Hand-over note, after the visit to the regional catering agency that bakes for hospitals, schools and barracks. Crews there lift bagged bread from conveyor to flat trays by hand all night, and the agency can't staff the shift.

They want a palletizing robot arm with a vacuum hand for bagged bread. With similar bakeries we expect 300 a year. It's a middle-priced product: the tender weighs price against upkeep, and the agency's own fitters will do the repairs.

What it must do:
- 40 kg at the tool face, hand included, at 1,855 mm reach.
- Lift a layer of loaves, up to 7 kg and 480 x 360 mm, with gaps between the bags.
- Eight layers a minute, with a 65° swing between conveyor and trays.
- Keep the bread level throughout, and place it within 3 mm.
- Serve 280° around itself. People work beyond that sector, so a runaway swing must be stopped mechanically.
- At 1.3 m from its axis, reach loaf tops from 300 to 1,100 mm above the floor.
- Hold its position when the power fails.

What it meets:
- A 600 mm plinth with four M20 anchors on 380 x 480 mm, good for 850 kg of arm and hand.
- Tool face to ISO 9409-1-100-6-M8, so they can tender other hands later.
- 200 V three-phase, 5 kW, from our separate control cabinet.
- Air at 6 bar. Vacuum plant: 175 m³/h at 15 kPa, relieved at 20, through 50 mm hose.
- 0 to 45 °C, flour dust, wiped clean. No grease may drip on the bags.
- Pivot bearings must be catalogue sizes that any dealer stocks.

We have turning, milling, sheet metal, welding and assembly in house. Outside we can call on foundries for iron and light metal, a forge, plastic and rubber moulders, gear cutters, heat treaters, an extruder, and paint and anodising shops.

**Design reasoning**

**Reach and pace**

The hand decides more than the bread does. Hood, deck, four flaps with their cylinders, column and union come to about 32 kg, which leaves 8 of the 40 for loaves. I size the grip for 8 kg, not 7.

Eight layers a minute is 7.5 s each. I plan 6.4 s: grip 0.6, lift 0.9, swing 1.4, lower 0.9, release 0.5, rise 0.8, return 1.3. I allow a 75° swing. Speeding up over half of it and slowing over the other half takes 4 × 1.31 / 1.4² = 2.7 rad/s². With 550 kg m² at full reach that is 1,470 N m at the waist, so I choose a drive rated 1,960.

Two arms of 800 mm, a shoulder 180 ahead of the waist and a tool face 130 ahead of the wrist give 310 + 800 × (sin 75° + cos 15°) = 1,855 mm.

**Level without a motor at the wrist**

A six-axis arm would do the job, but it carries an elbow drive out on the lower arm. Motor and reducer weigh 26 + 25 kg, and at 0.8 m they cost the shoulder 400 N m. That is most of what it has left for acceleration, and the bread only ever needs to face down. So I take four axes and keep both big drives on the turret. One turns the lower arm. The other turns a 370 mm crank, whose rod pulls the tail of the upper arm.

Two more parallelograms hold the tool face level with no motor at all. The upper levelling lever is 90 mm long and points 35° up. That gives it the same 52 mm of effective lever at both ends of the upper arm's 110° travel. The lower one is 160 mm long and never falls below 80.

The rear rod is worst off when the arms are stretched. The crank's effective lever is then 370 × sin 35° = 212 mm, and the drive's peak of 3,900 N m puts 18.4 kN into the rod. Its NNF 5006 roller bearings bear 67 kN static. The levelling pins overhang their levers: about 9.5 kN at 35 mm is 332 N m. Three of them therefore have a solid collar, drawn home by an M16 bolt. The fourth, in the aluminium wrist, has a flange with six M8.

Elbow and wrist run on pairs of taper roller bearings, 32920 and 32010, with shims for preload. All these are catalogue sizes. The elbow is carried from the right only, because rods and levers fill the left.

Base and turret are cast iron, where weight costs the shoulder nothing. Crank, rods, levelling bracket and elbow plate are ductile iron. Lower arm, upper arm and wrist housing are A356 aluminium in the T6 temper, since the shoulder has to lift them. Their taper bearing seats are bored 0.05% under size. Aluminium outgrows the steel ring by 0.03% at 45 °C, so the rings stay tight.

**Drives**

Three equal 4 kW motors of 22 N m drive waist, shoulder and crank, and a 2 N m motor turns the tool face. All have brakes and safety-rated absolute encoders.

| Axis | Ratio | Motor torque at the joint | Rated there | Top speed |
|---|---|---|---|---|
| Waist | 118 | 2,600 N m | 1,960 N m | 180°/s |
| Shoulder | 101 | 2,220 N m | 1,850 N m | 200°/s |
| Crank | 101 | 2,220 N m | 1,560 N m | 200°/s |
| Tool face | 57 | 114 N m | 95 N m | 350°/s |

The waist at full speed turns its motor at 30 × 118 = 3,540 rpm, under its 4,000. Cycloidal reducers carry the joints in their own bearings, so waist and tool face need no others. At the shoulder a thin ball bearing also steadies the lower arm's left leg on the crank.

**A waist that swallows the cables**

A solid reducer on the waist axis would send the harness round the outside. At the turret's 220 mm radius, 280° of swing means 1.1 m of cable paid out and taken in on every full turn, in the dust. I take a hollow reducer and lead cables and air up a pipe of 70 mm bore. The motor then stands beside the axis, and a pinion of 32 teeth drives a wheel of 110. The cables have 640 mm between their clamps, so 140° twists them by 220° a metre. Torsion grades stand 360.

A runaway swing at full speed and reach carries ½ × 550 × 3.14² = 2,710 J. Rubber can't take that. The stop is a block of mild steel plate with a tapered blade that bends, after which four screws release it for a new one. The turret's lug is 236 mm wide, so that it meets the stop at 142° each way. One of 48 mm would let the arm swing to 162°, 22° beyond the agency's sector. But the wide lug is struck far from its middle, and two pins 36° apart would take up to 125 kN where each bears 85. Four pins spread over 60° take 63 at most.

**Bags that leak**

Suction cups miss the gaps badly: one open cup can starve the rest. I use a foam pad with 48 cells, each fed through its own 5 mm orifice. With half of them open, 24 × 19.6 mm² passes about 175 m³/h at 15 kPa (discharge factor 0.65), which is just what the plant gives. The other 24 cells of 48 x 48 mm then hold 820 N. Eight kilos at full speed and reach, with friction of 0.5, need 8 × (18.3 / 0.5 + 9.8) = 371 N. Four flaps close beside the loaves to steady them.

The vacuum runs through steel tubes on the rear rod and upper arm, with hoses across the joints and a rotary union over the hand. Cable and air for the hand lie as a flat coil, 2.3 m long, in a basket round the union, and wind up and down through the tool face's 540°.

**Making and building it**

At 300 a year sand patterns pay, and cores give me hollow arms. I allow 1.2° of draft on the arms and 3 mm of metal on faces to be cut. Pins, shafts and bearing covers are turned. Cable and tube brackets are laser cut and bent, so a change costs no tool. Only the three encoder caps on each arm are worth a mould.

Pipe, waist reducer, wheel and stop go on the base, and the turret comes down over them. Lower arm, crank and lower levelling rod go between the cheeks as one unit, and then the two reducers and motors enter from outside. Elbow plate, upper arm, rear rod and wrist follow, then harness, hand and vacuum line. Each reducer has a grease nipple and plugs, and the motors come off without opening a joint, once the arm is propped, since its brakes are in them.

**Check against the note**

- Reach: met, 1,855 mm.
- 40 kg: missed until the arm walls are thicker, as they leave a margin of only 1.1 against fatigue. The drives are to be tested. I estimate that with the arms stretched, weight and payload ask about 1,250 of the shoulder's 1,850 N m, and 600 of the crank drive's 1,560. Acceleration comes on top, and so do the thicker arm walls.
- Layer: size met, as the shut flaps leave 540 x 440 mm. Weight missed until the arm walls are thicker, since hand and 7 kg of loaves load the arms with 39 of the 40 kg; after that 8 kg are left for loaves. Grip to be tested: losses in the line may cut 820 N to about 700, and a layer that leaves more than about 20 cells open will be refused.
- Eight a minute: 6.4 s planned, to be tested.
- Level bread: met by the linkage, as each levelling rod is 800 mm long like its arm, between equal levers. An error of 0.1 mm at the 52 mm lever tilts the bread by 0.1°. Within 3 mm: to be tested. Play in the waist's spur gears gives about 0.1 mm at full reach, and the reducers' own play comes on top.
- 280°: missed. The waist turns 280°, but the vacuum hose has to follow it, and near one end arm and hoses must be kept off the fixed vacuum tube at the fence. It fails there: the elbow's hose loop swings out to 950 mm from the waist axis as drawn, and further as the arm reaches out, but the tube stands at 910. The tube must move clear of that whole sweep, and so must the fence that carries it. Its longer hose must pass under the loop even with the arm low, and is then to be tested through the full swing.
- Waist stop: strength not shown. The lug reaches the stop at 142° each way, which leaves the waist its 280°, and the blade takes 41 mm × 73 kN = 2,990 J against the 2,710. But a motor that still drives pushes with up to 4,900 N m, about 19 kN at the stop, so the blade must bend 2,710 / (73 − 19) = 50 mm. Whether it can, without cracking or letting the lug past, is to be worked out; if not, it must be thicker. Buffer and blade then give about 17° on the way, so a runaway swing ends only near 159°. The people beyond the sector therefore need a fence that stands clear of the arm there. Shoulder and crank have buffers that take only a slow overrun, and the tool face has no stop. For these three the control cabinet gets safety-rated limits of position and speed, to be proved on each arm when it is set up.
- Heights: met. On the plinth the pad reaches 1,346 mm at 1.3 m radius, and 226 with the lower arm 60° forward.
- Power failure: met. The brakes hold 35 × 101 = 3,535 N m at shoulder and crank, where weight asks about 1,250 and 600. The loaves will drop if the blower stops too, as the flaps don't carry them. So the fence must shut people out from under the hand, with a gate switch that stops the arm.
- Mass: to be weighed against the 850 kg. I budget 665 kg, and the castings may bring it near 750, before the arms get their thicker walls.
- Anchors, tool face, air and vacuum connections: met, with four 24 mm holes on 380 x 480 mm, six M8 on a 100 mm circle, a fitting for 8 mm air hose and tails for 50 mm vacuum hose. 5 kW: to be measured over a cycle.
- 0 to 45 °C, dust and grease: lip seals and O-rings close every reducer; to be tested. Wiping clean is open too: flour can settle in the coil's basket and the foam pad, so the basket needs a cover and the pad a smooth skin, unless a trial shows that a cloth gets it out.
- Catalogue bearings: elbow, wrist and rods have catalogue sizes, but whether any dealer stocks them all is to be checked. The driven axes miss the need, as they turn in bearings that come only with their reducers. Will the agency take those reducers whole as spares? The rotary union is a special, and the agency should hold a spare.
- Price and upkeep: not costed. Upkeep also needs a working life for hoses, pad and grease.

Two more weak spots remain. The aluminium arms should see about 45 MPa each way against 50 for a cast skin, so they need a fatigue test. Thicker walls must first bring them to 33 MPa, for a margin of 1.5, and the shoulder has to lift the extra weight. How far they can grow inward is still to be worked out, as elbow plate and levelling rod swing inside the upper arm. The vacuum hoses bend to radii of 180 and 200 mm, little over three diameters. They are wear parts, and the loop at the elbow bows out 800 mm to the side.

Not yet in the model that follows:
- Holding up its release: arm walls, proof of the stop's blade.
- To settle before the first cell is built: fence and gate, vacuum tube, wiping of basket and pad.

design.py (build123d, millimetres) builds the pieces and their assembly, and ends with product, the parts list, where each made piece names the folder of its shop programs. Its other words: bodies: what moves as one, the first standing still; joins: how the copies of a body hold; joints: a tree, each at 0 in the pose drawn; loops: pins that close a linkage; couples: gears, screws, belts and cables; cables: drawn only; order: each copy with the way it comes from, and how far; show: about six seconds of the product at work; stands: false if it is held, hung or bolted down; mounted: what a wall, door or bench holds; yearly: how many are made in a year; spec: the ratings, loads, sizes and flows of such a product; drives: what moves each axis; tools: tool points with their payload; harnesses: wires and cables with their ends, holds and runs, cut to length; tolerances: datums, sizes and fits that matter, by piece. Part 1 of 5:

FILE: design.py
"""Four-axis palletizing arm, 40 kg and 1855 mm reach, with a vacuum hand for bagged bread.

In the frame of each link x points forward, y to the robot's left and z up, with the lower arm upright and the upper arm level.
"""
import math
from collections import defaultdict, namedtuple
from functools import cache

from build123d import *


# ---------------------------------------------------------------- axes
J1, J2, J3, J4 = -56, 27.5, -40.5, 56
RANGES = {"J1": (-140, 140), "J2": (-35, 80), "J3": (-110, 0), "J4": (-270, 270)}
ELBOW_RANGE = (-45, 60)  # J2 + J3, which gives the 1855 reach; two buffers at the elbow keep the parallelogram from folding
# The controller keeps to it, and keeps arm and hand off turret and fence. The joints list each axis's own range
SHOULDER_X, SHOULDER_Z = 180, 650
ARM = 800  # both arms and all three rods
FLANGE_X, FLANGE_DROP = 130, 180
TAIL_LEVER, LOW_LEVER, TOP_LEVER = (370, 175), (160, -20), (90, 35)  # length and angle of the parallelograms' short sides
REAR_ROD_Y, LOW_ROD_Y, TOP_ROD_Y = 111, -10, 87

# ---------------------------------------------------------------- shop sizes
STOCK = 3  # on cast faces that are machined
DRAFT = 1.2
LEAD = 0.6  # lead-in chamfers
EDGE_BREAK = 0.3  # of the cut edges that a hand meets: chamfered in the program, or tumbled
SEAL_LEAD = 15  # degrees, where a lip seal is pushed on
PLUG_SEAT, SKIM = 22, 1.5  # spot faces under the plugs' sealing rings: diameter, and depth in the cast face
PLAY = 0.04  # off the shaft, in pilots and slip fits
PRESS = 0.03  # interference of bearing rings and gears in iron and steel
LIGHT_PRESS = 0.015  # of small bearings that lie between a shoulder and a circlip
WARM_PRESS = 0.0005  # of the diameter, in aluminium, which grows 0.0003 more than the ring at 45 C
SHIM = 0.5  # chosen at assembly, in steps of 0.02
BEND = 1.5  # inside radius, in sheet thicknesses
POINT = 0.3  # height of a drill's point, in diameters
PITCH = {4: 0.7, 5: 0.8, 6: 1, 8: 1.25, 10: 1.5, 12: 1.75, 16: 2, 20: 2.5}
TAP_DRILL = {4: 3.3, 5: 4.2, 6: 5, 8: 6.8, 10: 8.5, 12: 10.2, 16: 14}
CLIP = {55: 2, 68: 2.5}  # thickness of circlips by their bore
CLEAR = {4: 4.5, 5: 5.5, 6: 6.6, 8: 9, 10: 11, 12: 13.5, 16: 17.5}
FRONT, BACK, LEFT, RIGHT, UP, DOWN = (1, 0, 0), (-1, 0, 0), (0, 1, 0), (0, -1, 0), (0, 0, 1), (0, 0, -1)
CUT = Mode.SUBTRACT


# ---------------------------------------------------------------- places and patterns
def polar(length, angle):
    return length * math.cos(math.radians(angle)), length * math.sin(math.radians(angle))


def spot(x=0, y=0, z=0, way=UP):
    """A place on a face; its z points out of the metal."""
    across = Vector(LEFT) if way[0] else Vector(FRONT)
    return Location(Plane((x, y, z), across, way))


def ring(at, radius, angles, start=0):
    """Places on a circle: so many evenly spaced, or at the angles given."""
    angles = [start + 360 * k / angles for k in range(angles)] if isinstance(angles, int) else angles
    return [at * Pos(*polar(radius, a)) for a in angles]


def grid(at, along, across=0):
    """Places at the corners of a rectangle, or at the ends of a line."""
    return [at * Pos(x, y) for x in sorted({-along / 2, along / 2}) for y in sorted({-across / 2, across / 2})]


def lifted(places, height, frame=Location()):
    return [frame * at * Pos(0, 0, height) for at in places]


def point(frame, x=0, y=0, z=0):
    return [round(v, 4) for v in (frame * Pos(x, y, z)).position]


def heading(frame, way=UP):
    return [round(v, 6) for v in (frame * Pos(*way)).position - frame.position]


def seat_edge(seat, half):
    """The two ends (x, z) of a buffer's seat, as seen from the side."""
    return [tuple((seat * Pos(x, 0)).position)[::2] for x in (half, -half)]


def both_sides(half):
    """An outline that is symmetric about its first axis, from the half above it."""
    return [*half, *((c[0], -c[1], *c[2:]) for c in reversed(half))]


# ---------------------------------------------------------------- sketches and bodies
def rounded_wire(points, radii):
    """A closed polygon with a radius at each corner."""
    corners = []
    for before, p, after, r in zip(points[-1:] + points[:-1], points, points[1:] + points[:1], radii):
        a, b = (before - p).normalized(), (after - p).normalized()
        half = math.radians(a.get_angle(b)) / 2
        corners.append((p + a * (r / math.tan(half)), p + (a + b).normalized() * (r / math.sin(half) - r), p + b * (r / math.tan(half))) if r else (p,))
    edges = []
    for corner, following in zip(corners, corners[1:] + corners[:1]):
        if len(corner) == 3:
            edges.append(Edge.make_three_point_arc(*corner))
        edges.append(Edge.make_line(corner[-1], following[0]))
    return Wire(edges)


def outline(corners, radius=0):
    """A sketch from corners (u, v) or (u, v, radius), anticlockwise."""
    return Face(rounded_wire([Vector(*c[:2]) for c in corners], [c[2] if len(c) > 2 else radius for c in corners]))


def oblong(u0, u1, v0, v1, radius=0):
    return outline([(u0, v0), (u1, v0), (u1, v1), (u0, v1)], radius)


def panel(width, height, radius=0):
    return oblong(-width / 2, width / 2, -height / 2, height / 2, radius)


def octagon(flats, radius=0):
    return outline([polar(flats / 2 / math.cos(math.pi / 8), 22.5 + 45 * k) for k in range(8)], radius)


def disc(d, u=0, v=0):
    return Face(Wire.make_circle(d / 2, Plane((u, v, 0))))


def belt(circles):
    """A sketch drawn taut round circles (u, v, radius), anticlockwise; a negative radius is a hollow."""
    normals = []
    for (u0, v0, r0), (u1, v1, r1) in zip(circles, circles[1:] + circles[:1]):
        normals.append(math.degrees(math.atan2(v1 - v0, u1 - u0) - math.acos((r0 - r1) / math.hypot(u1 - u0, v1 - v0))))
    arcs = []
    for (u, v, r), come, go in zip(circles, normals[-1:] + normals[:-1], normals):
        turn = (go - come) % 360 - (360 if r < 0 else 0)
        arcs.append([Vector(u, v) + Vector(*polar(r, come + turn * f)) for f in (0, 0.5, 1)])
    return Face(Wire([e for a, b in zip(arcs, arcs[1:] + arcs[:1]) for e in (Edge.make_three_point_arc(*a), Edge.make_line(a[2], b[0]))]))


def prism(sketch, z0, z1, at=Location(), edge=0, crown=0, taper=0, mode=Mode.ADD):
    """Extrudes a sketch along the z of a place; edge rounds both ends, crown the upper one."""
    with BuildPart() as feature:
        extrude(Pos(0, 0, z0) * sketch, z1 - z0, dir=UP, taper=taper)
        ends = feature.faces().filter_by(Plane.XY).sort_by(Axis.Z)
        if edge or crown:
            fillet(ends[-1].edges() + (ends[0].edges() if edge else []), edge or crown)
    add(at * feature.part, mode=mode)


def sideways(sketch, y0, y1, **how):
    """Extrudes a side view (x, z) from y0 to y1."""
    prism(sketch, -y1, -y0, Location(Plane.XZ), **how)


def lengthways(sketch, x0, x1, **how):
    """Extrudes a front view (y, z) from x0 to x1."""
    prism(sketch, x0, x1, Location(Plane.YZ), **how)


def pegs(places, d, z0, z1, mode=Mode.ADD):
    add([at * Pos(0, 0, z0) * Solid.make_cylinder(d / 2, z1 - z0) for at in places], mode=mode)


def sculpt(rows, axes, parting, blend=30, mode=Mode.ADD):
    """Lofts a cast link through rows (station, side, side, low, high, edge radius), with a blend at each row.

    axes names the directions of station, sides and pull; the sides lean in from the parting."""
    def section(row):
        s, u0, u1, v0, v1, r = row
        low, high = (abs(v - parting) * math.tan(math.radians(DRAFT)) for v in (v0, v1))
        corners = [(u0, parting), (u0 + low, v0), (u1 - low, v0), (u1, parting), (u1 - high, v1), (u0 + high, v1)]
        return rounded_wire([Vector(*((s, *c)[axes.index(a)] for a in "xyz")) for c in corners], [0, r, r, 0, r, r])

    def between(a, b, share):
        return [p + (q - p) * share for p, q in zip(a, b)]

    stretches, start = [], rows[0]
    for before, row, after in zip(rows, rows[1:], rows[2:]):
        come, go = (between(row, other, min(0.42, blend / abs(other[0] - row[0]))) for other in (before, after))
        stretches += [[start, come], [come, between(row, between(come, go, 0.5), 0.5), go]]
        start = go
    stretches.append([start, rows[-1]])
    faces = [Face(section(rows[0])), Face(section(rows[-1]))]
    for stretch in stretches:
        faces += Shell.make_loft([section(row) for row in stretch], ruled=len(stretch) == 2).faces()
    add(Solid(Shell(faces)).fix(), mode=mode)


# ---------------------------------------------------------------- turned shapes
Turned = namedtuple("Turned", "start outside inside cone", defaults=[(), 0])  # steps (diameter, up to z), from z = start; cone: length of a seal's lead at the far end


def contour(start, steps, side, cone=0):
    """The (radius, z) line of the outside (side 1) or the bore (side -1), with a lead-in on each edge."""
    line = []
    for k, (d, end) in enumerate(steps):
        r, begin = d / 2, steps[k - 1][1] if k else start
        free = [d > 0 and (not 0 <= j < len(steps) or (d - steps[j][0]) * side > 0) for j in (k - 1, k + 1)]
        line += [(r - side * LEAD, begin), (r, begin + LEAD)] if free[0] else [(r, begin)]
        line += [(r, end - LEAD), (r - side * LEAD, end)] if free[1] else [(r, end)]
    if cone:
        line[-2:] = [(r, end - cone), (r - cone * math.tan(math.radians(SEAL_LEAD)), end)]
    return line


def turn(shape, at=Location(), mode=Mode.ADD):
    inside = shape.inside or [(0, shape.outside[-1][1])]
    spin(contour(shape.start, shape.outside, 1, shape.cone) + contour(shape.start, inside, -1)[::-1], at, mode)


def spin(corners, at=Location(), mode=Mode.ADD):
    """Revolves (radius, z) corners about the z of a place."""
    with BuildPart() as feature:
        revolve(Plane.XZ * outline(corners), Axis.Z)
    add(at * feature.part, mode=mode)


# ---------------------------------------------------------------- machined features, which the programs read too
Cut = namedtuple("Cut", "kind at d depth over inner length", defaults=[0, 0, 0])


def drilled(places, d, depth, over=0):
    return [Cut("drill", at, d, depth, over) for at in places]


def reamed(places, d, depth):
    return [Cut("ream", at, d, depth) for at in places]


def gauge_holes(places, depth=12):
    """Seats for the pins of the mastering gauges, which fit when an axis stands at zero."""
    return reamed(places, 8, depth)


def tapped(places, size, depth, over=0):
    return [Cut("tap", at, size, depth, over) for at in places]


def sunk(places, d, depth=0, over=STOCK + 1, inner=0):
    """Round faces and counterbores; over: the metal above the place, inner: the hole that is there already."""
    return [Cut("sink", at, d, depth, over, inner) for at in places]


def plug_seats(places):
    return sunk(places, PLUG_SEAT, over=SKIM + 1)


def bored(places, d, depth, inner=0):
    """H7 seats with a lead-in."""
    return [Cut("bore", at, d, depth, 0, inner) for at in places]


def aluminium_seat(bearing):
    return round(bearing[1] * (1 - WARM_PRESS), 2)


def undercut(places, d, depth, width, bore):
    """A recess behind the mouth of a bore; depth: to its near side."""
    return [Cut("undercut", at, d, depth + width, 0, bore, width) for at in places]


def clip_groove(places, bore, depth):
    """DIN 472, just clear of a bearing whose face lies at that depth."""
    return undercut(places, bore + 3, depth - CLIP[bore] - 0.2, round(CLIP[bore] + 0.15, 2), bore)


def flat(at, length, width, over=STOCK + 1):
    return [Cut("flat", at, width, 0, over, 0, length)]


def ledge(at, width, length):
    """A face under an overhang, cut from the front with the flank of an end mill; the place is on its far edge."""
    return [Cut("ledge", at, width, 0, length)]


def pilot_hole(cut):
    """Diameter and full depth of the drill that makes or starts a hole."""
    if cut.kind == "tap":
        return TAP_DRILL[cut.d], cut.depth + 2 * PITCH[cut.d]
    return (cut.d - 0.2, cut.depth + 0.5) if cut.kind == "ream" else (cut.d, cut.depth)


@cache
def swept(cut):
    """The room that one feature takes out."""
    r, top = cut.d / 2, cut.over + 0.3
    with BuildPart() as room:
        if cut.kind == "flat":
            prism(panel(cut.length, cut.d, 10), 0, cut.over)
        elif cut.kind == "ledge":
            prism(oblong(-r, r, 0, STOCK + 1), 0, cut.over)
        elif cut.kind == "sink":
            prism(disc(cut.d), -cut.depth, cut.over)
        elif cut.kind == "undercut":
            prism(disc(cut.d), -cut.depth, cut.length - cut.depth)
        elif cut.kind == "groove":
            prism(disc(cut.d) - disc(cut.inner), -cut.depth, 0)
        elif cut.kind == "spigot":
            spin([(cut.inner / 2, -cut.depth), (r, -cut.depth), (r, 0), (cut.inner / 2 - LEAD, 0), (cut.inner / 2, -LEAD)])
        elif cut.kind == "bore":
            spin([(0, -cut.depth), (r, -cut.depth), (r, -LEAD), (r + LEAD, 0), (0, 0)])
        else:
            d, depth = pilot_hole(cut)
            step = [(d / 2, -cut.depth), (r, -cut.depth)] if d < cut.d else []
            spin([(0, -depth - POINT * d), (d / 2, -depth), *step, (r, top), (0, top)])
    return room.part.solid()


def machine(cuts):
    """Takes out faces and seats, then grooves and holes."""
    for kinds in (("flat", "ledge", "sink", "spigot", "bore"), ("undercut", "groove", "drill", "ream", "tap")):
        rooms = [c.at * swept(c._replace(at=None)) for c in cuts if c.kind in kinds]
        if rooms:
            add(rooms, mode=CUT)


# ---------------------------------------------------------------- sheet metal
def fold(at, a, b, angle, t):
    """Bends sheet along its edge a to b (the metal lies to the left), upward if the angle is positive.

    Gives the place of the flange: x runs on from the bend, y from a toward b."""
    edge, flange = fold_places(at, a, b, angle, t)
    with BuildPart() as bend:
        revolve(Plane.YZ * oblong(0, math.dist(a, b), 0, t), Axis((0, 0, fold_centre(angle, t)), RIGHT if angle > 0 else LEFT), abs(angle))
    add(edge * bend.part)
    return flange


def fold_centre(angle, t):
    return t + BEND * t if angle > 0 else -BEND * t


def fold_places(at, a, b, angle, t):
    edge = at * Pos(*a) * Rot(0, 0, math.degrees(math.atan2(b[1] - a[1], b[0] - a[0])) - 90)
    return edge, edge * Pos(0, 0, fold_centre(angle, t)) * Rot(0, -angle, 0) * Pos(0, 0, -fold_centre(angle, t))


def pierce(places, d, t):
    pegs(places, d, -0.5, t + 0.5, CUT)


HERE = Location()
TAIL, LOW_PIN, TOP_PIN = polar(*TAIL_LEVER), polar(*LOW_LEVER), polar(*TOP_LEVER)

# z runs from the carrier's face toward the motor. output, pilot, rim: diameters; flange: from, to; circle, screws: of the case
Reducer = namedtuple("Reducer", "title output length pilot rim flange circle screws size sun planet gears_at discs_at grams")
WAIST_SCREW_ANGLES = (-36, -12, 12, 36, 116, 137, 158, 248)
REDUCERS = {
    "J1": Reducer("hollow cycloidal reducer of the RV-200C class, ratio 34.3, 1960 N m", 260, 102, 295, 347, (7, 92), 320, WAIST_SCREW_ANGLES, 12, 48, 40, 86, 34, 52000),
    "J2": Reducer("cycloidal reducer RV-320E, ratio 101, 3136 N m", 245, 111, 284, 325, (75, 105), 304, 16, 12, 18, 45, 5, 42, 42000),
    "J3": Reducer("cycloidal reducer RV-160E, ratio 101, 1568 N m", 204, 90, 240, 280, (59, 84), 260, 12, 12, 15, 37.5, 4, 34, 25000),
    "J4": Reducer("cycloidal reducer RV-20E, ratio 57, 167 N m", 105, 61, 123, 145, (35, 55), 135, 16, 6, 12, 16.8, 53, 23, 4700),
}
RING_PINS = 40
CRANK_ANGLES = (0, 120, 240)
POST_ANGLES = [a + 60 + side for a in CRANK_ANGLES for side in (-12, 12)]
TOOL_SCREW_ANGLES = [a + 60 + side for a in CRANK_ANGLES for side in (-30, 0, 30)]
TOOL_SCREW_R = 33
HEAD_SINK = 17  # of the M16 carrier screws
END_PLAY = 0.4
SEAL_GROOVE = 2.3  # deep
SLEEVE_BEARING = (90, 115, 13)  # 6818
SLEEVE_BEARING_Z = 69
SLEEVE = Turned(SLEEVE_BEARING_Z, [(90, 82), (95.6, 104), (132, 116), (98 - PLAY, 152), (90 + LIGHT_PRESS, 165)], [(83, 165)])
WHEEL_SCREW_R = 57
OUTPUT_SEALS = {"J1": (260, 290, 8), "J2": (245, 270, 12), "J3": (204, 225, 10), "J4": (105, 117, 6)}
WAIST_PILOT = 15  # longer than the sleeve bearing is wide, so that it centres the turret first
CASE_GLAND, CASE_GLAND_AT = 1.6, 2.5  # the groove in the pilot on the motor's side: its depth, and how far from the flange
CASE_O_RINGS = {"J1": 285, "J2": 275, "J3": 230, "J4": 117}  # bores as sold: stretched 2 to 3 %, they cling in the groove
SPRING_PIN, DOWEL_PROUD, DOWEL_R = (12, 30), 12, {"J2": 103, "J3": 85}  # three bear the peak torque alone, at 16 of their 52 kN


def throw(rv):
    return round(0.007 * rv.output, 1)


def disc_width(rv):
    return round(0.15 * rv.length)


def disc_room(rv):
    return rv.discs_at, rv.discs_at + 2 * disc_width(rv) + 3 * END_PLAY


def pin_ring(rv):
    """Radius of the ring of pins, and of one pin."""
    return rv.output / 2 + 0.5, round(0.015 * rv.output, 1)


def main_bearing(rv):
    """Outside diameter, width, and where the two begin."""
    low, high = disc_room(rv)
    return round(1.08 * rv.output), disc_width(rv), (low - 2 - disc_width(rv), high + 2)


def carrier_screws(rv, at=HERE):
    return ring(at, round(0.34 * rv.output), POST_ANGLES)


def carrier_dowels(axis, at=HERE):
    return ring(at, DOWEL_R[axis], 3, 60)


def dowel_seats(places):
    return reamed(places, SPRING_PIN[0], SPRING_PIN[1] - DOWEL_PROUD)


def output_seal_at(axis):
    return main_bearing(REDUCERS[axis])[2][0] - 2 - OUTPUT_SEALS[axis][2]


def case_screws(rv, at=HERE):
    return ring(at, rv.circle / 2, rv.screws, 11.25 if rv.screws == 16 else 0)


def face_seal(rv):
    """Bore of the 3 mm O-ring that keeps the grease in at the carrier's face."""
    return 36 if rv is REDUCERS["J4"] else 5 * round(rv.output / 5) - 15


def seal_groove(rv, at):
    return Cut("groove", at, face_seal(rv) + 6, SEAL_GROOVE, 0, face_seal(rv) - 2)


def crank_places(rv):
    return ring(HERE, rv.sun + rv.planet, CRANK_ANGLES)


def crank_sizes(rv):
    """Diameters of a crankshaft's journals and eccentrics, and the width of its gear."""
    return round(0.1 * rv.output), round(0.15 * rv.output), round(0.1 * rv.length)


def posts(rv, extra=0):
    ends = [(*tuple(at.position)[:2], min(12.5, 0.06 * rv.output) + extra) for at in carrier_screws(rv)]
    return [belt(ends[k:k + 2]) for k in (0, 2, 4)]


def make_reducer_case(axis):
    rv = REDUCERS[axis]
    (radius, pin), (race, width, seats) = pin_ring(rv), main_bearing(rv)
    nose, tail = ([], rv.flange[1] + WAIST_PILOT) if axis == "J1" else ([(rv.pilot - PLAY, rv.flange[0])], rv.length)
    start, (_, seal, lip) = output_seal_at(axis), OUTPUT_SEALS[axis]
    with BuildPart() as case:
        turn(Turned(start, [*nose, (rv.rim, rv.flange[1]), (rv.pilot - PLAY, tail)], [(seal, start + lip), (2 * radius, tail)]))
        pegs([Pos(0, 0, z) for z in seats], race, 0, width, CUT)
        pegs(ring(HERE, radius, RING_PINS), 2 * pin, disc_room(rv)[0] + 0.5, disc_room(rv)[1] - 0.5)
        prism(disc(rv.pilot + 2) - disc(rv.pilot - 2 * CASE_GLAND), -1.3, 1.3, Pos(0, 0, rv.flange[1] + CASE_GLAND_AT), mode=CUT)
        if axis == "J1":
            machine(tapped(case_screws(rv, spot(z=rv.flange[1])), rv.size, 26))
        else:
            pegs(case_screws(rv), CLEAR[rv.size], *rv.flange, CUT)
    return case.part


def make_reducer_carrier(axis):
    rv = REDUCERS[axis]
    (low, high), (journal, _, gear) = disc_room(rv), crank_sizes(rv)
    pocket = (0, rv.gears_at + gear + 1) if rv.gears_at < low else (rv.gears_at - 1, rv.length)
    with BuildPart() as carrier:
        turn(Turned(0, [(rv.output - PLAY, low)]))
        for post in posts(rv):
            prism(post, low, high)
        turn(Turned(high, [(rv.output - PLAY, rv.length)]))
        pegs(crank_places(rv), journal, 0 if pocket[0] == 0 else 4, rv.length, CUT)
        pegs(crank_places(rv), 2 * rv.planet + 2, *pocket, CUT)
        if axis == "J1":
            turn(Turned(0, [(84, SLEEVE_BEARING_Z - 3), (108, SLEEVE_BEARING_Z + 2)]), mode=CUT)
            prism(disc(SLEEVE_BEARING[1]), SLEEVE_BEARING_Z, rv.length, mode=CUT)
        else:
            prism(disc(30 if axis == "J4" else 54), 0, rv.length, mode=CUT)
        if axis in DOWEL_R:
            pegs(carrier_dowels(axis), SPRING_PIN[0] + PLAY / 2, 0, DOWEL_PROUD + 2, CUT)
        if axis == "J4":
            machine(tapped(ring(spot(way=DOWN), TOOL_SCREW_R, TOOL_SCREW_ANGLES), 8, 13))
        else:
            pegs(carrier_screws(rv), CLEAR[16], 0, rv.length, CUT)
            pegs(carrier_screws(rv), 26, rv.length - HEAD_SINK, rv.length, CUT)
    return carrier.part


def make_reducer_bearing(axis):
    """Outer race and balls of an angular contact bearing; the inner race is ground on the carrier."""
    rv = REDUCERS[axis]
    race, width, _ = main_bearing(rv)
    with BuildPart() as bearing:
        turn(Turned(0, [(race, width)], [(rv.output + PLAY, width)]))
    return bearing.part


def make_reducer_crankshaft(axis):
    rv = REDUCERS[axis]
    (low, high), (journal, eccentric, gear) = disc_room(rv), crank_sizes(rv)
    with BuildPart() as shaft:
        prism(disc(journal - 2 * PLAY), 5, rv.length - 3)
        prism(disc(eccentric - 2 * PLAY, 0, throw(rv)), low + END_PLAY, low + END_PLAY + disc_width(rv))
        prism(disc(eccentric - 2 * PLAY, 0, -throw(rv)), high - END_PLAY - disc_width(rv), high - END_PLAY)
        prism(disc(2 * rv.planet - 0.4), rv.gears_at, rv.gears_at + gear)  # spur gear, at its pitch circle
    return shaft.part


@cache
def make_reducer_disc(axis):
    """A cycloid disc, with one lobe less than the ring has pins."""
    rv = REDUCERS[axis]
    (radius, pin), e, steps = pin_ring(rv), throw(rv), 8 * (RING_PINS - 1)
    flank = []
    for k in range(steps):
        slow, fast = Vector(*polar(1, 90 + 360 * k / steps)), Vector(*polar(1, 90 + 360 * RING_PINS * k / steps))
        flank.append(slow * radius - fast * e - (slow * radius - fast * e * RING_PINS).normalized() * (pin + 0.2))
    with BuildPart() as wheel:
        prism(Face(Wire([Edge.make_spline(flank, periodic=True)])), -disc_width(rv) / 2, disc_width(rv) / 2)
        pegs(crank_places(rv), crank_sizes(rv)[1], -20, 20, CUT)
        prism(disc(92 if axis == "J1" else round(0.18 * rv.output)), -20, 20, mode=CUT)
        for window in posts(rv, e + 0.5):
            prism(window, -20, 20, mode=CUT)
    return wheel.part


def make_reducer_input(axis):
    """The sun gear, at its pitch circle: a sleeve round the cable pipe in the waist, a keyed stem elsewhere."""
    rv, motor = REDUCERS[axis], MOTORS[axis]
    with BuildPart() as gear:
        if axis == "J1":
            turn(SLEEVE)
            machine(tapped(ring(spot(z=SLEEVE.outside[2][1]), WHEEL_SCREW_R, 6), 8, 13))
        else:
            face = MOTOR_FACE[axis]
            turn(Turned(rv.gears_at, [(2 * rv.sun - 0.4, rv.gears_at + crank_sizes(rv)[2]), (1.5 * rv.sun, face - motor.reach - 4), (1.5 * motor.shaft, face - 7)]))
            prism(disc(motor.shaft) + keyway(motor, 0.2), face - motor.reach, face, mode=CUT)
            size, _, seat = DRAW_SCREWS[axis]
            prism(disc(CAP_HEAD[size][0] + 1), rv.gears_at, seat, mode=CUT)
            prism(disc(CLEAR[size]), seat, face, mode=CUT)
    return gear.part


# z runs out along the shaft from the flange's face; the sockets look toward -y
Motor = namedtuple("Motor", "title square plate body pilot circle screw journal shaft reach key grams")
MAIN_MOTOR = Motor("AC servo motor 4 kW, 22 N m, 200 V, 4000 rpm, with 35 N m brake and safety-rated absolute encoder", 174, 14, 222, 114.3, 200, 12, 40, 32, 50, 10, 26000)
WRIST_MOTOR = Motor("AC servo motor 0.75 kW, 2 N m, 200 V, 4000 rpm, with 3 N m brake and safety-rated absolute encoder", 86, 8, 108, 70, 100, 6, 17, 14, 30, 5, 3400)
MOTORS = {"J1": MAIN_MOTOR, "J2": MAIN_MOTOR, "J3": MAIN_MOTOR, "J4": WRIST_MOTOR}
MOTOR_FACE = {"J2": 145, "J3": 124, "J4": 100}  # from the carrier's face
DRAW_SCREWS = {"J2": (8, 90, 15), "J3": (8, 70, 14), "J4": (5, 16, 60)}  # hold the input gears on the shafts: size, length, seat
CAP_WALL, CAP_STEP, CAP_TOP, CAP_CROWN = 3, 25, 52, 88
CAP_PLINTH, CAP_PLINTH_TOP = (95, 62), 36  # a cross under the crown
CAP_ROOT = CAP_WALL / 2  # radius of the inside corners
CAP_SCREWS = ring(HERE, 68, 4, 45)
CAP_PILLARS = lifted(CAP_SCREWS, CAP_STEP - CAP_WALL, spot(z=-MAIN_MOTOR.body, way=DOWN))
CODER_SOCKET = (0, -63)
POWER_SOCKET, BRAKE_SOCKET = spot(0, -100, -198, RIGHT), spot(0, -95, -45, RIGHT)
CODER_MOUTH = spot(*CODER_SOCKET, -MAIN_MOTOR.body - CAP_STEP - 3, DOWN)
WRIST_SOCKETS = [spot(-10, -80, z, RIGHT) for z in (-24, -48)]  # power, encoder


def keyway(motor, room=0):
    return oblong(0, motor.shaft / 2 + 0.3 * motor.key + room, -motor.key / 2, motor.key / 2)


def shaft_thread(motor):
    return tapped([spot(z=motor.reach)], *((8, 20) if motor is MAIN_MOTOR else (5, 12)))


def motor_screws(motor, at=HERE):
    return ring(at, motor.circle / 2, 4, 45)


def motor_rooms(motor):
    """Where front bearing, winding, rear bearing and brake lie along the shaft."""
    return [(-round(b * motor.body), -round(a * motor.body)) for a, b in ((0.02, 0.1), (0.12, 0.68), (0.7, 0.78), (0.8, 0.96))]


def motor_bores(motor):
    """Diameters of journal, bearing seat, air gap and stator seat."""
    return motor.journal, round(0.41 * motor.square), round(0.55 * motor.square), round(0.9 * motor.square)


@cache
def make_motor_housing(motor):
    journal, seat, _, stator = motor_bores(motor)
    with BuildPart() as housing:
        prism(panel(motor.square, motor.square, motor.plate - 2), -motor.plate, 0)
        prism(octagon(motor.square - 1, 4), -motor.body, -motor.plate)
        turn(Turned(-1, [(motor.pilot - PLAY, 5)]))
        if motor is MAIN_MOTOR:
            prism(panel(42, 42, 4), -16, 0, POWER_SOCKET)
            prism(panel(26, 26, 3), -12, 0, BRAKE_SOCKET)
            pegs([POWER_SOCKET], 26, -10, 0, CUT)
            pegs([BRAKE_SOCKET], 14, -8, 0, CUT)
            pegs(CAP_PILLARS, 10, CAP_WALL - CAP_STEP, 0)
            machine(tapped(CAP_PILLARS, 4, 10))
        else:
            for socket in WRIST_SOCKETS:
                prism(panel(30, 22, 3), -40, 0, socket)
        prism(disc(journal + 2), -motor.body, 5, mode=CUT)
        for d, (z0, z1) in zip((seat, stator, seat, stator), motor_rooms(motor)):
            prism(disc(d), z0, z1, mode=CUT)
        prism(disc(round(motor.pilot) + 12.6) - disc(round(motor.pilot) + 7.4), -1.6, 0, mode=CUT)  # O-ring groove
        pegs(motor_screws(motor), CLEAR[motor.screw], -motor.plate, 0, CUT)
    return housing.part


def make_motor_stator(motor):
    (_, _, gap, seat), (z0, z1) = motor_bores(motor), motor_rooms(motor)[1]
    with BuildPart() as stator:
        turn(Turned(z0, [(seat - 10, z0 + motor.plate), (seat, z1 - motor.plate), (seat - 10, z1)], [(gap, z1)]))
    return stator.part


@cache
def make_motor_rotor(motor):
    (journal, _, gap, _), (z0, z1) = motor_bores(motor), motor_rooms(motor)[1]
    with BuildPart() as rotor:
        turn(Turned(-motor.body - 12, [(10, -motor.body + 2), (journal - PLAY, z0 + 0.2), (journal + 8, z0 + motor.plate), (gap - 2, z1 - motor.plate),
                                       (journal + 8, z1 - 0.2), (journal - PLAY, 7), (motor.shaft - PLAY / 2, motor.reach)]))
        prism(keyway(motor), 10, motor.reach - 3)
        machine(shaft_thread(motor))
    return rotor.part


def make_motor_bearing(motor):
    (journal, seat, _, _), rooms = motor_bores(motor), motor_rooms(motor)
    width = min(z1 - z0 for z0, z1 in rooms[::2])
    with BuildPart() as bearing:
        turn(Turned(0, [(seat, width)], [(journal + PLAY, width)]))
    return bearing.part


def make_motor_brake(motor):
    (journal, _, _, seat), (z0, z1) = motor_bores(motor), motor_rooms(motor)[3]
    with BuildPart() as brake:
        turn(Turned(z0, [(seat - 8, z1 - 8), (seat - 24, z1 - 4), (seat - 8, z1)], [(journal + 1, z1)]))
    return brake.part


def make_motor_encoder(motor):
    with BuildPart() as encoder:
        turn(Turned(-motor.body - round(0.2 * motor.body), [(round(0.42 * motor.square), -motor.body)], [(0, -motor.body - 14), (11, -motor.body)]))
        if motor is MAIN_MOTOR:
            prism(oblong(-12, 12, CODER_SOCKET[1] - 12, -25, 4), -motor.body - 12, -motor.body)
            pegs([CODER_MOUTH], 20, -CAP_STEP, 0)
            pegs([CODER_MOUTH], 14, -8, 0, CUT)
    return encoder.part


@cache
def encoder_cap_body(inset):
    """The cap's outside, or with its wall as the inset the room in it."""
    end, side = (s / 2 - inset for s in CAP_PLINTH)
    quarter = [(end, side, 6 - inset), (side, side, 9 + inset), (side, end, 6 - inset)]
    with BuildPart() as body:
        prism(octagon(MAIN_MOTOR.square - 2 * inset, 10 - inset), 0, CAP_STEP - inset, taper=3, crown=5 - inset)
        prism(outline(both_sides([*quarter, *((-u, v, r) for u, v, r in reversed(quarter))])), CAP_STEP - inset, CAP_PLINTH_TOP - inset, taper=3, crown=CAP_ROOT)
        prism(octagon(CAP_CROWN - 2 * inset, 10 - inset), CAP_STEP - inset, CAP_TOP - inset, taper=3, crown=5 - inset)
        if not inset:
            for at in grid(Pos(0, 2 - CODER_SOCKET[1]), 50):
                prism(panel(2.6, 26, 1), CAP_STEP - 1, CAP_TOP - 4, at, taper=1)  # guards beside the plug
        fillet([edge for step in body.faces().filter_by(Plane.XY) for root in step.inner_wires() for edge in root.edges()], CAP_ROOT)
    return body.part


@cache
def make_encoder_cap():
    with BuildPart() as cap:
        add(encoder_cap_body(0))
        add(encoder_cap_body(CAP_WALL), mode=CUT)
        pegs(CAP_SCREWS, CLEAR[4], 0, CAP_TOP, CUT)
        prism(disc(21, CODER_SOCKET[0], -CODER_SOCKET[1]), 0, CAP_TOP, mode=CUT)
    return cap.part


def make_wrist_motor_cap():
    with BuildPart() as cap:
        prism(octagon(WRIST_MOTOR.square - 2, 8), 0, 27, taper=3, crown=4)
        prism(octagon(WRIST_MOTOR.square - 10, 4), 0, 24, mode=CUT)
    return cap.part


POWER_PLUG_EXIT, BRAKE_PLUG_EXIT, CODER_PLUG_EXIT = (0, 62, 58), (0, 0, 36), (0, 48, 15)


@cache
def make_power_plug():
    with BuildPart() as plug:
        turn(Turned(-10, [(26, 0), (40, 22), (33, 40)]))
        revolve(Pos(0, 0, 39) * disc(30), Axis((0, 19, 39), BACK), 90)
        turn(Turned(18, [(32, 42), (36, 54), (22, POWER_PLUG_EXIT[1])]), spot(z=POWER_PLUG_EXIT[2], way=LEFT))
    return plug.part


def make_brake_plug():
    with BuildPart() as plug:
        turn(Turned(-8, [(14, 0), (23, 14), (18, 28), (12, BRAKE_PLUG_EXIT[2])]))
    return plug.part


def make_encoder_plug():
    with BuildPart() as plug:
        turn(Turned(-8, [(14, 1)]))
        prism(panel(44, 28, 5), 0, 28, crown=3)
        turn(Turned(12, [(20, 36), (13, CODER_PLUG_EXIT[1])]), spot(z=CODER_PLUG_EXIT[2], way=LEFT))
    return plug.part


# ================================================================ standard parts
CAP_HEAD = {4: (7, 3), 5: (8.5, 4), 6: (10, 5), 8: (13, 6), 10: (16, 8), 12: (18, 10), 16: (24, 14)}  # head, key
HEX_HEAD = {16: (24, 10)}  # flats, height
SPRING_PIN_WALL = {12: 2.5, 16: 3}
NUT, CLINCH_HOLE = {4: (7, 3.2), 6: (10, 5.2)}, 6.4


def hexagon(flats):
    return outline([polar(flats / math.sqrt(3), 60 * k) for k in range(6)])


@cache
def make_screw(standard, size, length):
    with BuildPart() as screw:
        prism(disc(size), -length, 0)
        if standard == "ISO7380":
            spin([(0, 0), (0.95 * size, 0), (0.95 * size, 0.1 * size), (0.75 * size, 0.38 * size, 0.5 * size), (0.38 * size, 0.55 * size), (0, 0.55 * size)])
            prism(hexagon(0.6 * size), 0.2 * size, size, mode=CUT)
        elif standard == "ISO4017":
            prism(hexagon(HEX_HEAD[size][0]), 0, HEX_HEAD[size][1])
        else:
            prism(disc(CAP_HEAD[size][0]), 0, size)
            chamfer(screw.edges().sort_by(Axis.Z)[-1], 0.08 * size)
            prism(hexagon(CAP_HEAD[size][1]), 0.45 * size, size, mode=CUT)
    return screw.part


@cache
def make_ring(bore, outside, width):
    """A washer, or with no bore a dowel."""
    with BuildPart() as washer:
        turn(Turned(0, [(outside, width)], [(bore, width)]))
    return washer.part


@cache
def make_spring_pin(d, length):
    """As it sits in its hole; the slot takes up the error between two pieces' holes."""
    with BuildPart() as pin:
        turn(Turned(0, [(d + LIGHT_PRESS, length)], [(d - 2 * SPRING_PIN_WALL[d], length)]))
        prism(oblong(0, d, -0.75, 0.75), 0, length, mode=CUT)
    return pin.part


@cache
def make_nut(size, insert=0):
    flats, height = NUT[size]
    with BuildPart() as nut:
        prism(hexagon(flats) - disc(size), 0, height)
        if insert:
            prism(disc(flats - 1) - disc(size), height, height + insert)
    return nut.part


def make_clinch_nut():
    with BuildPart() as nut:
        prism(disc(8.7) - disc(5), 0, 2)
        prism(disc(CLINCH_HOLE) - disc(5), -0.9, 0)
    return nut.part


def make_circlip(bore):
    lugs = [polar(bore / 2 - 3, side * 15) for side in (-1, 1)]
    with BuildPart() as clip:
        prism(disc(bore + 3) - disc(bore - 5, 1) + [disc(7.5, *at) for at in lugs], 0, CLIP[bore])
        prism(oblong(0, bore, -4, 4), 0, CLIP[bore], mode=CUT)
        pierce([Pos(*at) for at in lugs], 2.5, CLIP[bore])
    return clip.part


@cache
def make_bearing_ring(size, outer, cup=0):
    """One ring of a rolling bearing (bore, outside, width); the inner one includes balls or rollers. cup: the width of a taper bearing's outer ring."""
    bore, outside, full = size
    width, taper = cup if cup and outer else full, 2.5 if cup else 0
    middle = (bore + outside) / 4 + (PLAY if outer else 0)
    seat, lead = (outside / 2, -LEAD) if outer else (bore / 2, LEAD)
    track = [] if cup else [(middle + 3, full - 3), (middle + 3, 3)] if full > outside - bore else [(middle + 0.2 * full, full / 2, 0.3 * full)]
    race = [(middle + taper, width), (middle + taper, cup - 1 if cup else full - 3), *track, (middle - taper, 3), (middle - taper, 0)]
    with BuildPart() as bearing:
        spin([(seat + lead, 0), (seat, LEAD), (seat, width - LEAD), (seat + lead, width), *race])
    return bearing.part


def make_lip_seal(size):
    bore, outside, width = size
    with BuildPart() as seal:
        spin([(bore / 2 + 1, 0), (outside / 2, 0), (outside / 2, width), (outside / 2 - 2, width), (outside / 2 - 2, 2), (bore / 2 + 3, 2),
              (bore / 2 + 2, width - 1), ((bore - PLAY) / 2, width - 1), ((bore - PLAY) / 2, width - 3)])
    return seal.part


def make_o_ring(bore, cord=2):
    with BuildPart() as seal:
        Torus((bore + cord) / 2, cord / 2)
    return seal.part


@cache
def make_sealing_cap(d):
    with BuildPart() as cap:
        turn(Turned(-7, [(d, 0)], [(d - 6, -2), (0, 0)]))
    return cap.part


EYE_THREAD, EYE_SHANK, EYE_COLLAR, EYE_RING, EYE_HEIGHT = 16, 27, (35, 8), (35, 63), 62  # DIN 580 M16: 700 kg along the shank, 500 on a slanting sling


@cache
def make_eye_bolt():
    inside, outside = EYE_RING
    with BuildPart() as bolt:
        with Locations(spot(z=EYE_HEIGHT - outside / 2, way=LEFT) * Rot(0, 0, -90)):
            Torus((outside + inside) / 4, (outside - inside) / 4)
        split(bisect_by=Plane.XY.offset(LEAD))
        turn(Turned(-EYE_SHANK, [(EYE_THREAD, 0), EYE_COLLAR]))
    return bolt.part


BUFFER, SMALL_BUFFER = (50, 25), (40, 25)


@cache
def make_buffer(d, height):
    with BuildPart() as buffer:
        prism(disc(d), 0, height, crown=5)
        prism(disc(10), -16, 0)
    return buffer.part


@cache
def make_grease_nipple():
    with BuildPart() as nipple:
        turn(Turned(-7, [(10, 1), (5, 10), (6.5, 14)]))
        prism(hexagon(12), 0, 5)
    return nipple.part


@cache
def make_drain_plug(size):
    with BuildPart() as plug:
        turn(Turned(-8, [(size, 0), (1.5 * size, 0.4 * size)]))
        prism(hexagon(size / 2), 0, size, mode=CUT)
    return plug.part


# ================================================================ base
BASE_HEIGHT, BASE_FRONT, BASE_REAR, BASE_SIDE, FOOT = 190, 220, -345, 272, 24
BASE_PLAN = both_sides([(BASE_FRONT, 180), (168, 180, 25), (135, 212, 25), (135, BASE_SIDE), (-128, BASE_SIDE), (-128, 228, 20), (-165, 205, 20),
                        (-243, 205, 18), (-243, BASE_SIDE), (BASE_REAR, BASE_SIDE)])
BASE_ROOM = both_sides([(206, 166), (158, 166), (121, 204), (121, 258), (-114, 258), (-114, 219), (-160, 191), (-257, 191), (-257, 258), (-328, 258)])
BASE_CEILING, BASE_BOSS, WAIST_Z = 175, 274, 208
BASE_SCOOP = [(-105, 160, 15), (105, 160, 15), (150, 205), (-150, 205)]
FLOOR_HOLES = grid(spot(z=FOOT - 4), 380, 480)  # for the site's M20 anchors: 24 through, spot-faced 38 x 4
FLOOR_DOWELS = grid(spot(200, way=DOWN), 0, 400)  # for the site's locating pins
FOOT_RELIEF, FOOT_GAPS = 5, [(190, 230, -120, 120), (-110, 110, -290, 290), (-380, -275, -310, 310)]  # it stands on four pads
EYE_STEP, EYE_STEPS = 12, [spot(x, y, BASE_HEIGHT + 2, DOWN) for x in (130, -256) for y in (-257, 257)]
EYE_BOLTS = [spot(x, y, BASE_HEIGHT - EYE_STEP) for x in (108, -272) for y in (-243, 243)]
BASE_GUARDS = grid(spot(BASE_REAR, 0, 100), 0, 562)  # their tops, beside the connector plate
REAR_RIM, RIM_BOSS = 4, (-326, -132)
BASE_TAPS = [*grid(spot(-319, 0, BASE_HEIGHT), 0, 500), spot(*RIM_BOSS, BASE_HEIGHT + REAR_RIM)]  # for the user's cable cover
Hatch = namedtuple("Hatch", "at width height")
RIGHT_HATCH, LEFT_HATCH = Hatch(spot(-5, -276, 95, RIGHT), 180, 174), Hatch(spot(0, 276, 92, LEFT), 124, 150)
REAR_HATCH = Hatch(spot(BASE_REAR - 3, 0, 95, BACK), 520, 166)
HATCH_EDGE = 11  # from a cover's edge to its screws
STOP_SEAT, STOP_POCKET, STOP_FLOOR, STOP_WALL = spot(-262, 0, 140), (78, 200), 28, 20  # a sunk seat gives the stop's blade its length
STOP_SCREWS = grid(HERE, 36, 156)
STOP_ARCH = [(-200, 8), (-175, 8, 5), (-152, 112, 40), (152, 112, 40), (175, 8, 5), (200, 8), (200, 200), (-200, 200)]  # with a rib behind the seat, takes its moment to the side walls
WAIST_DRAIN, WAIST_SUMP = spot(152, 45, 196, FRONT), spot(42, 45, WAIST_Z - 3)  # the grease leaves under the reducer
BASE_GAUGE = spot(BASE_FRONT - 8, 0, 134, FRONT)
BASE_EARTH = STOP_SEAT * spot(-STOP_POCKET[0] / 2 - STOP_WALL, 20, -STOP_FLOOR / 2, BACK)
CABLE_PIPE = Turned(-8, [(107.8, -3.5), (80, 192)], [(70, 192)], cone=8.5)
PIPE_SCREWS = ring(HERE, 47.5, 4, 45)


def hatch_screws(hatch, at=None):
    return grid(hatch.at if at is None else at, hatch.width - 2 * HATCH_EDGE, hatch.height - 2 * HATCH_EDGE)


BASE_CUTS = [
    *flat(spot(-70, way=DOWN), 610, 620), *drilled([at * spot(z=4 - FOOT, way=DOWN) for at in FLOOR_HOLES], 24, FOOT + 1), *reamed(FLOOR_DOWELS, 8, FOOT + 2),
    *sunk([spot(z=WAIST_Z + 4)], BASE_BOSS + 12, inner=80), *bored([spot(z=WAIST_Z + 4)], REDUCERS["J1"].output, 4, 80), *bored([spot(z=WAIST_Z)], 108, 8, 80),
    *sunk(FLOOR_HOLES, 38, over=5), *flat(STOP_SEAT, *STOP_POCKET), seal_groove(REDUCERS["J1"], spot(z=WAIST_Z)),
    *tapped(carrier_screws(REDUCERS["J1"], spot(z=WAIST_Z)), 16, 30), *tapped(lifted(PIPE_SCREWS, WAIST_Z + CABLE_PIPE.start), 5, 12),
    *tapped(lifted(STOP_SCREWS, 0, STOP_SEAT), 16, STOP_FLOOR + 4), *tapped(EYE_BOLTS, EYE_THREAD, EYE_SHANK + 3), *tapped(BASE_TAPS, 8, 12),
    *sunk([spot(z=WAIST_Z)], 136, 3, 0, 100), *drilled([WAIST_SUMP], 8, 9), *plug_seats([WAIST_DRAIN]),
]
BASE_JIG = [*tapped([at for hatch in (RIGHT_HATCH, LEFT_HATCH, REAR_HATCH) for at in hatch_screws(hatch)] + [BASE_EARTH], 6, 12),
            *drilled([WAIST_DRAIN], TAP_DRILL[10], 114), *tapped([WAIST_DRAIN], 10, 11), *gauge_holes([BASE_GAUGE]),
            *drilled(grid(spot(BASE_REAR - 19, 0, 75, BACK), 572), 11, 39)]


@cache
def base_skin():
    with BuildPart() as skin:
        prism(outline(BASE_PLAN, 14), -STOCK, BASE_HEIGHT, taper=1, crown=6)
        lengthways(outline(BASE_SCOOP), 60, 240, mode=CUT)
        prism(oblong(BASE_REAR + 20, BASE_FRONT - 1, 1 - BASE_SIDE, BASE_SIDE - 1, 30), -STOCK, FOOT, taper=2, crown=3)
        spin([(0, 150), (172, 150), (BASE_BOSS / 2 + 1, 185, 20), (BASE_BOSS / 2, WAIST_Z + 4 + STOCK), (0, WAIST_Z + 4 + STOCK)])
        for x, y, top in (guard.position for guard in BASE_GUARDS):
            prism(panel(40, 38, 7), -STOCK, top, Pos(x, y), taper=1, crown=3)
        for hatch in (RIGHT_HATCH, LEFT_HATCH, REAR_HATCH):
            prism(panel(hatch.width, hatch.height, 6), -16, 0, hatch.at)
        for at in EYE_STEPS:
            prism(panel(100, 100, 14), 0, EYE_STEP + 2, at, taper=30, mode=CUT)
        for rim in (oblong(BASE_REAR + 4, RIM_BOSS[0] - 2, -225, 225, 5), disc(28, *RIM_BOSS)):
            prism(rim, BASE_HEIGHT - 6, BASE_HEIGHT + REAR_RIM, taper=3)
        prism(panel(*(s + 6 for s in STOP_POCKET), 13), 0, BASE_HEIGHT + 1 - STOP_SEAT.position.Z - STOCK, spot(STOP_SEAT.position.X, 0, BASE_HEIGHT + 1, DOWN), taper=2, mode=CUT)
        prism(oblong(-36, SKIM + 1, -15, 15, 4), -46, 12, Pos(WAIST_DRAIN.position), taper=DRAFT, crown=2)
        prism(panel(52, 34, 8), 0, 12, BASE_GAUGE, mode=CUT)
    return skin.part


@cache
def base_room():
    with BuildPart() as room:
        prism(outline(BASE_ROOM, 12), -40, BASE_CEILING, crown=8)
        prism(disc(BASE_BOSS - 20), 158, 200, mode=CUT)
        prism(oblong(47, 230, -150, 150, 20), 147, 200, mode=CUT)
        for at in EYE_STEPS:
            prism(panel(150, 116, 20), 0, EYE_STEP + 17, at, mode=CUT)
        for gap in FOOT_GAPS:
            prism(oblong(*gap), -40, FOOT_RELIEF)
        prism(oblong(-36, 36, -27, 30, 10), -22, 0, BASE_GAUGE, mode=CUT)
        pegs(EYE_BOLTS, 46, -46, 0, CUT)
        for angle in (45, 135, 225, 315):
            prism(oblong(100, 290, -7, 7), 120, 200, Rot(0, 0, angle), mode=CUT)  # ribs
        prism(disc(80), 100, WAIST_Z + 40)
        for hatch in (RIGHT_HATCH, LEFT_HATCH, REAR_HATCH):
            prism(panel(hatch.width - 56, hatch.height - 44, 15), -40, 30, hatch.at)
        x, (length, width) = STOP_SEAT.position.X, (s + 2 * STOP_WALL for s in STOP_POCKET)
        prism(panel(length, width), -STOP_FLOOR, 60, STOP_SEAT, mode=CUT)
        prism(oblong(-length / 2, STOP_WALL - length / 2, -BASE_SIDE, BASE_SIDE), -STOP_FLOOR, 60, STOP_SEAT, mode=CUT)
        prism(oblong(BASE_REAR, x - length / 2, -BASE_SIDE, BASE_SIDE), 157, 200, mode=CUT)
        lengthways(outline(STOP_ARCH), x + length / 2 - STOP_WALL, x + length / 2, mode=CUT)
    return room.part


def make_base():
    with BuildPart() as base:
        add(base_skin())
        add(base_room(), mode=CUT)
        machine(BASE_CUTS + BASE_JIG)
    return base.part


CABLE_PIPE_CUTS = drilled(lifted(PIPE_SCREWS, 0, spot(z=CABLE_PIPE.start, way=DOWN)), CLEAR[5], 5)


def make_cable_pipe():
    with BuildPart() as pipe:
        turn(CABLE_PIPE)
        machine(CABLE_PIPE_CUTS)
    return pipe.part


# Stop block: x up from its seat, z through the plate. The buffers take a slow overrun. At full speed and reach with 40 kg (550 kg m2, 2710 J)
# the tapered mild steel blade bends along its whole length, 31 to 41 mm at 96 to 73 kN; the block is then unscrewed and renewed
STOP_PLATE, STOP_FOOT, STOP_BLADE, STOP_HEAD = 70, (192, 34), (32, 16), (56, 116, 156)  # foot: long, high; blade: at root and neck; head: wide, from, to
STOP_BLOCK = STOP_SEAT * spot(-STOP_PLATE / 2, way=FRONT) * Rot(0, 0, 90)
STOP_BUFFERS = [spot(sum(STOP_HEAD[1:]) / 2, side * STOP_HEAD[0] / 2, STOP_PLATE / 2, (0, side, 0)) for side in (-1, 1)]
STOP_GRIP = STOP_FOOT[1] - SKIM
STOP_HOLES = lifted(STOP_SCREWS, STOP_GRIP, STOP_BLOCK.inverse() * STOP_SEAT)
STOP_BLOCK_CUTS = [*flat(spot(z=STOP_PLATE / 2, way=BACK), STOP_FOOT[0] + 12, STOP_PLATE + 12), *sunk(STOP_HOLES, 25, over=SKIM + 1), *drilled(STOP_HOLES, CLEAR[16], STOP_FOOT[1])]
STOP_BLOCK_JIG = tapped(STOP_BUFFERS, 10, 19)


def stop_block_blank():
    (foot, sole), (root, neck), (head, chin, top) = STOP_FOOT, STOP_BLADE, STOP_HEAD
    with BuildPart() as blank:
        prism(outline(both_sides([(top, head / 2, 3), (chin, head / 2, 3), (chin, neck / 2, 11), (sole, root / 2, 11), (sole, foot / 2, 3), (-STOCK, foot / 2)])), 0, STOP_PLATE)
    return blank.part


def make_stop_block():
    with BuildPart() as block:
        add(stop_block_blank())
        machine(STOP_BLOCK_CUTS + STOP_BLOCK_JIG)
    return block.part


# ================================================================ turret
TURRET_Z, DECK_Z, TURRET_D = 300, 385, 440
CHEEK_Y, FIELD_Y, RIM = 221, 208, 16

RIGHT_CHEEK_Y, LEFT_CHEEK_Y = -130, 140
RIGHT_CHEEK = [(5, 345, 25), (135, 380, 60), (348, 432, 30), (SHOULDER_X, SHOULDER_Z, 196)]
LEFT_CHEEK = [(-5, 345, 25), (125, 380, 60), (324, 432, 30), (SHOULDER_X, SHOULDER_Z, 172)]
CHEEK_POCKET = [(218, 385), (335, 425), (335, 515), (218, 452)]
CHEEK_WINDOWS = {"J2": (32, 132, 389, 468), "J3": (32, 132, 389, 486)}
CHEEK_COVERS = [spot(82, -FIELD_Y, 452, RIGHT), spot(82, FIELD_Y, 452, LEFT) * Rot(0, 0, 180)]
CHEEK_COVER_SCREWS = grid(HERE, 128, 40)
SHELF = [(140, 325), (282, 382), (374, 382, 4), (374, 402, 4), (272, 402, 10), (245, 380, 10), (140, 380)]
SHELF_Z = (385, 405)
J2_FACE, J3_FACE = -105, 126  # where the carriers meet lower arm and crank
MODULE, PINION_TEETH, WHEEL_TEETH, BACKLASH = 2.5, 32, 110, 0.12
WAIST_MOTOR_ANGLE, WAIST_MOTOR_Z = 202.5, 392
WAIST_MOTOR = spot(*polar(MODULE * (PINION_TEETH + WHEEL_TEETH) / 2, WAIST_MOTOR_ANGLE), WAIST_MOTOR_Z)
GEAR_ROOM_D, GEAR_ROOM_Z = 288, 360
PIPE_SEAL, PIPE_SEAL_Z = (80, 100, 10), 390
WAIST_SCREW_Z = 380
BRACKET_FOOT = spot(326, 44, SHELF_Z[1])
BRACKET_SCREWS, BRACKET_DOWELS = grid(HERE, 58, 78), [Pos(0, -39), Pos(6, 39)]
LUG_SCREWS, LUG_DOWELS = (ring(spot(z=TURRET_Z, way=DOWN), 198, angles) for angles in ((-23, -9, 9, 23), (-30, -16, 16, 30)))
LUG_PIN = (16, 40)  # half in the turret, half in the lug: 85 kN each, against 63 when the stop block bends
STAND_SEAT = spot(-90, 58, 416, LEFT) * Rot(0, 0, 180)
STAND_SCREWS = grid(HERE, 30)
OVERRUN = 2  # degrees past the range at which a buffer is met
LUG_Y = -80
SHOULDER_AXIS = Pos(SHOULDER_X, 0, SHOULDER_Z)
FRONT_STRIKE = Pos(215, LUG_Y, 150) * Rot(0, -50, 0)  # faces on lower arm and crank; z into their metal
REAR_STRIKE = Pos(-208, LUG_Y, -22) * Rot(0, 37, 0)
CRANK_STRIKE, CRANK_TOP_STRIKE = Pos(-170, 112, -68) * Rot(0, 14, 0), Pos(-130, 114, 95) * Rot(0, 200, 0)
BUFFER_SEATS = [SHOULDER_AXIS * Rot(0, angle, 0) * strike * Pos(0, 0, -BUFFER[1]) for angle, strike in
                ((RANGES["J2"][1] + OVERRUN, FRONT_STRIKE), (RANGES["J2"][0] - OVERRUN, REAR_STRIKE),
                 (-RANGES["J3"][1] - OVERRUN, CRANK_STRIKE), (-RANGES["J3"][0] + OVERRUN, CRANK_TOP_STRIKE))]
RIB_BACK, RIB_FRONT = 306, 370
CHEEK_RIB = [(RIB_BACK, 545), (335, 560), (RIB_FRONT, 635), (RIB_FRONT, 728), *seat_edge(BUFFER_SEATS[3], 28), (RIB_BACK, 680)]  # carries the last of these buffers
RIB_SADDLE = [(335, 655), (RIB_FRONT - 1, 660), (RIB_FRONT - 1, 727), (312, 765), (300, 755)]  # ties the rib's head to the cheek's rim
SHELF_RIB = [(150, 312), (205, 312, 20), (373, 374, 10), (373, 400), (150, 380)]  # stands under the first
CHEEK_PLUGS = [spot(381, -155, 633, FRONT), spot(359, 166, 633, FRONT)]  # shut the blind threads for the transport braces
WAIST_GAUGE, CRANK_GAUGE = spot(TURRET_D / 2 + 3, 0, 316, FRONT), spot(RIB_FRONT, REAR_ROD_Y, SHOULDER_Z, FRONT)
SHOULDER_GAUGE = Rot(0, 43, 0) * spot(z=206, way=RIGHT)  # from the shoulder axis
DECK_STEP = [(188, 320, 12), (240, 320), (240, 400), (176, 400), (176, DECK_Z + 1), (186, DECK_Z - 1, 8)]  # of the rim behind the cheeks
RIM_TAPS = [at for side in (-1, 1) for at in ring(spot(z=320), 207, [side * a for a in (105, 112, 119)])]  # for the user's switch cams
DECK_TIES = [spot(104, y, DECK_Z) for y in (-66, 66)]
WAIST_PORTS = [spot(-86, 98, WAIST_SCREW_Z), spot(95, 0, WAIST_SCREW_Z)]


def reducer_seat(axis, face, inner, way):
    """Counterbore, pilot bore and threads for a shoulder reducer's case."""
    rv = REDUCERS[axis]
    seat = abs(face) + rv.flange[0]
    at = spot(SHOULDER_X, way[1] * seat, SHOULDER_Z, way)
    rough = rv.pilot - 2 * STOCK
    return [*sunk([at], rv.rim + 2, over=FIELD_Y - seat + 1, inner=rough), *bored([at], rv.pilot, seat - abs(inner) + 1, rough), *tapped(case_screws(rv, at), 12, 26)]


TURRET_CUTS = [
    *sunk([spot(z=TURRET_Z, way=DOWN)], 500, inner=GEAR_ROOM_D), *bored([spot(z=TURRET_Z, way=DOWN)], REDUCERS["J1"].pilot, WAIST_PILOT + 0.5, GEAR_ROOM_D),
    *bored([spot(z=GEAR_ROOM_Z, way=DOWN)], SLEEVE_BEARING[1] + PLAY / 2, SLEEVE_BEARING[2] + 0.2, 88), *sunk([spot(z=GEAR_ROOM_Z + SLEEVE_BEARING[2], way=DOWN)], 106, 2, 0, 88),
    *drilled([at * spot(way=DOWN) for at in case_screws(REDUCERS["J1"], spot(z=TURRET_Z))], CLEAR[12], 88),
    *sunk([BRACKET_FOOT * at * spot(z=SHELF_Z[0] - SHELF_Z[1], way=DOWN) for at in BRACKET_SCREWS], 24, over=5), *tapped(LUG_SCREWS, 10, 22), *reamed(LUG_DOWELS, LUG_PIN[0], LUG_PIN[1] / 2),
    *flat(WAIST_MOTOR, 186, 186), *bored([WAIST_MOTOR], MAIN_MOTOR.pilot, 6, 92), *tapped(motor_screws(MAIN_MOTOR, WAIST_MOTOR), 12, 20),
    *sunk([spot(z=PIPE_SEAL_Z)], 110, inner=88), *bored([spot(z=PIPE_SEAL_Z)], PIPE_SEAL[1], PIPE_SEAL[2], 88),
    *sunk(case_screws(REDUCERS["J1"], spot(z=WAIST_SCREW_Z)) + WAIST_PORTS, 23, over=7), *tapped(WAIST_PORTS, 10, 24),
    *ledge(BRACKET_FOOT * spot(-48, way=FRONT), 122, 96), *drilled(lifted(BRACKET_SCREWS, 0, BRACKET_FOOT), CLEAR[12], 22),
    *reducer_seat("J2", J2_FACE, RIGHT_CHEEK_Y, RIGHT), *reducer_seat("J3", J3_FACE, LEFT_CHEEK_Y, LEFT),
    *tapped([cover * at for cover in CHEEK_COVERS for at in CHEEK_COVER_SCREWS], 6, 12), *plug_seats(CHEEK_PLUGS),
]
TURRET_JIG = [*tapped(BUFFER_SEATS, 10, 19), *tapped(lifted(STAND_SCREWS, 0, STAND_SEAT), 8, 16), *tapped(CHEEK_PLUGS, 10, 18), *tapped(DECK_TIES, 5, 12), *tapped(RIM_TAPS, 8, 12),
              *reamed(lifted(BRACKET_DOWELS, 0, BRACKET_FOOT), 8, 11),
              *gauge_holes(grid(WAIST_GAUGE, 58)), *gauge_holes([CRANK_GAUGE], RIB_FRONT - RIB_BACK + 2), *gauge_holes(lifted([SHOULDER_GAUGE], 33 - RIGHT_CHEEK_Y, SHOULDER_AXIS), 33)]
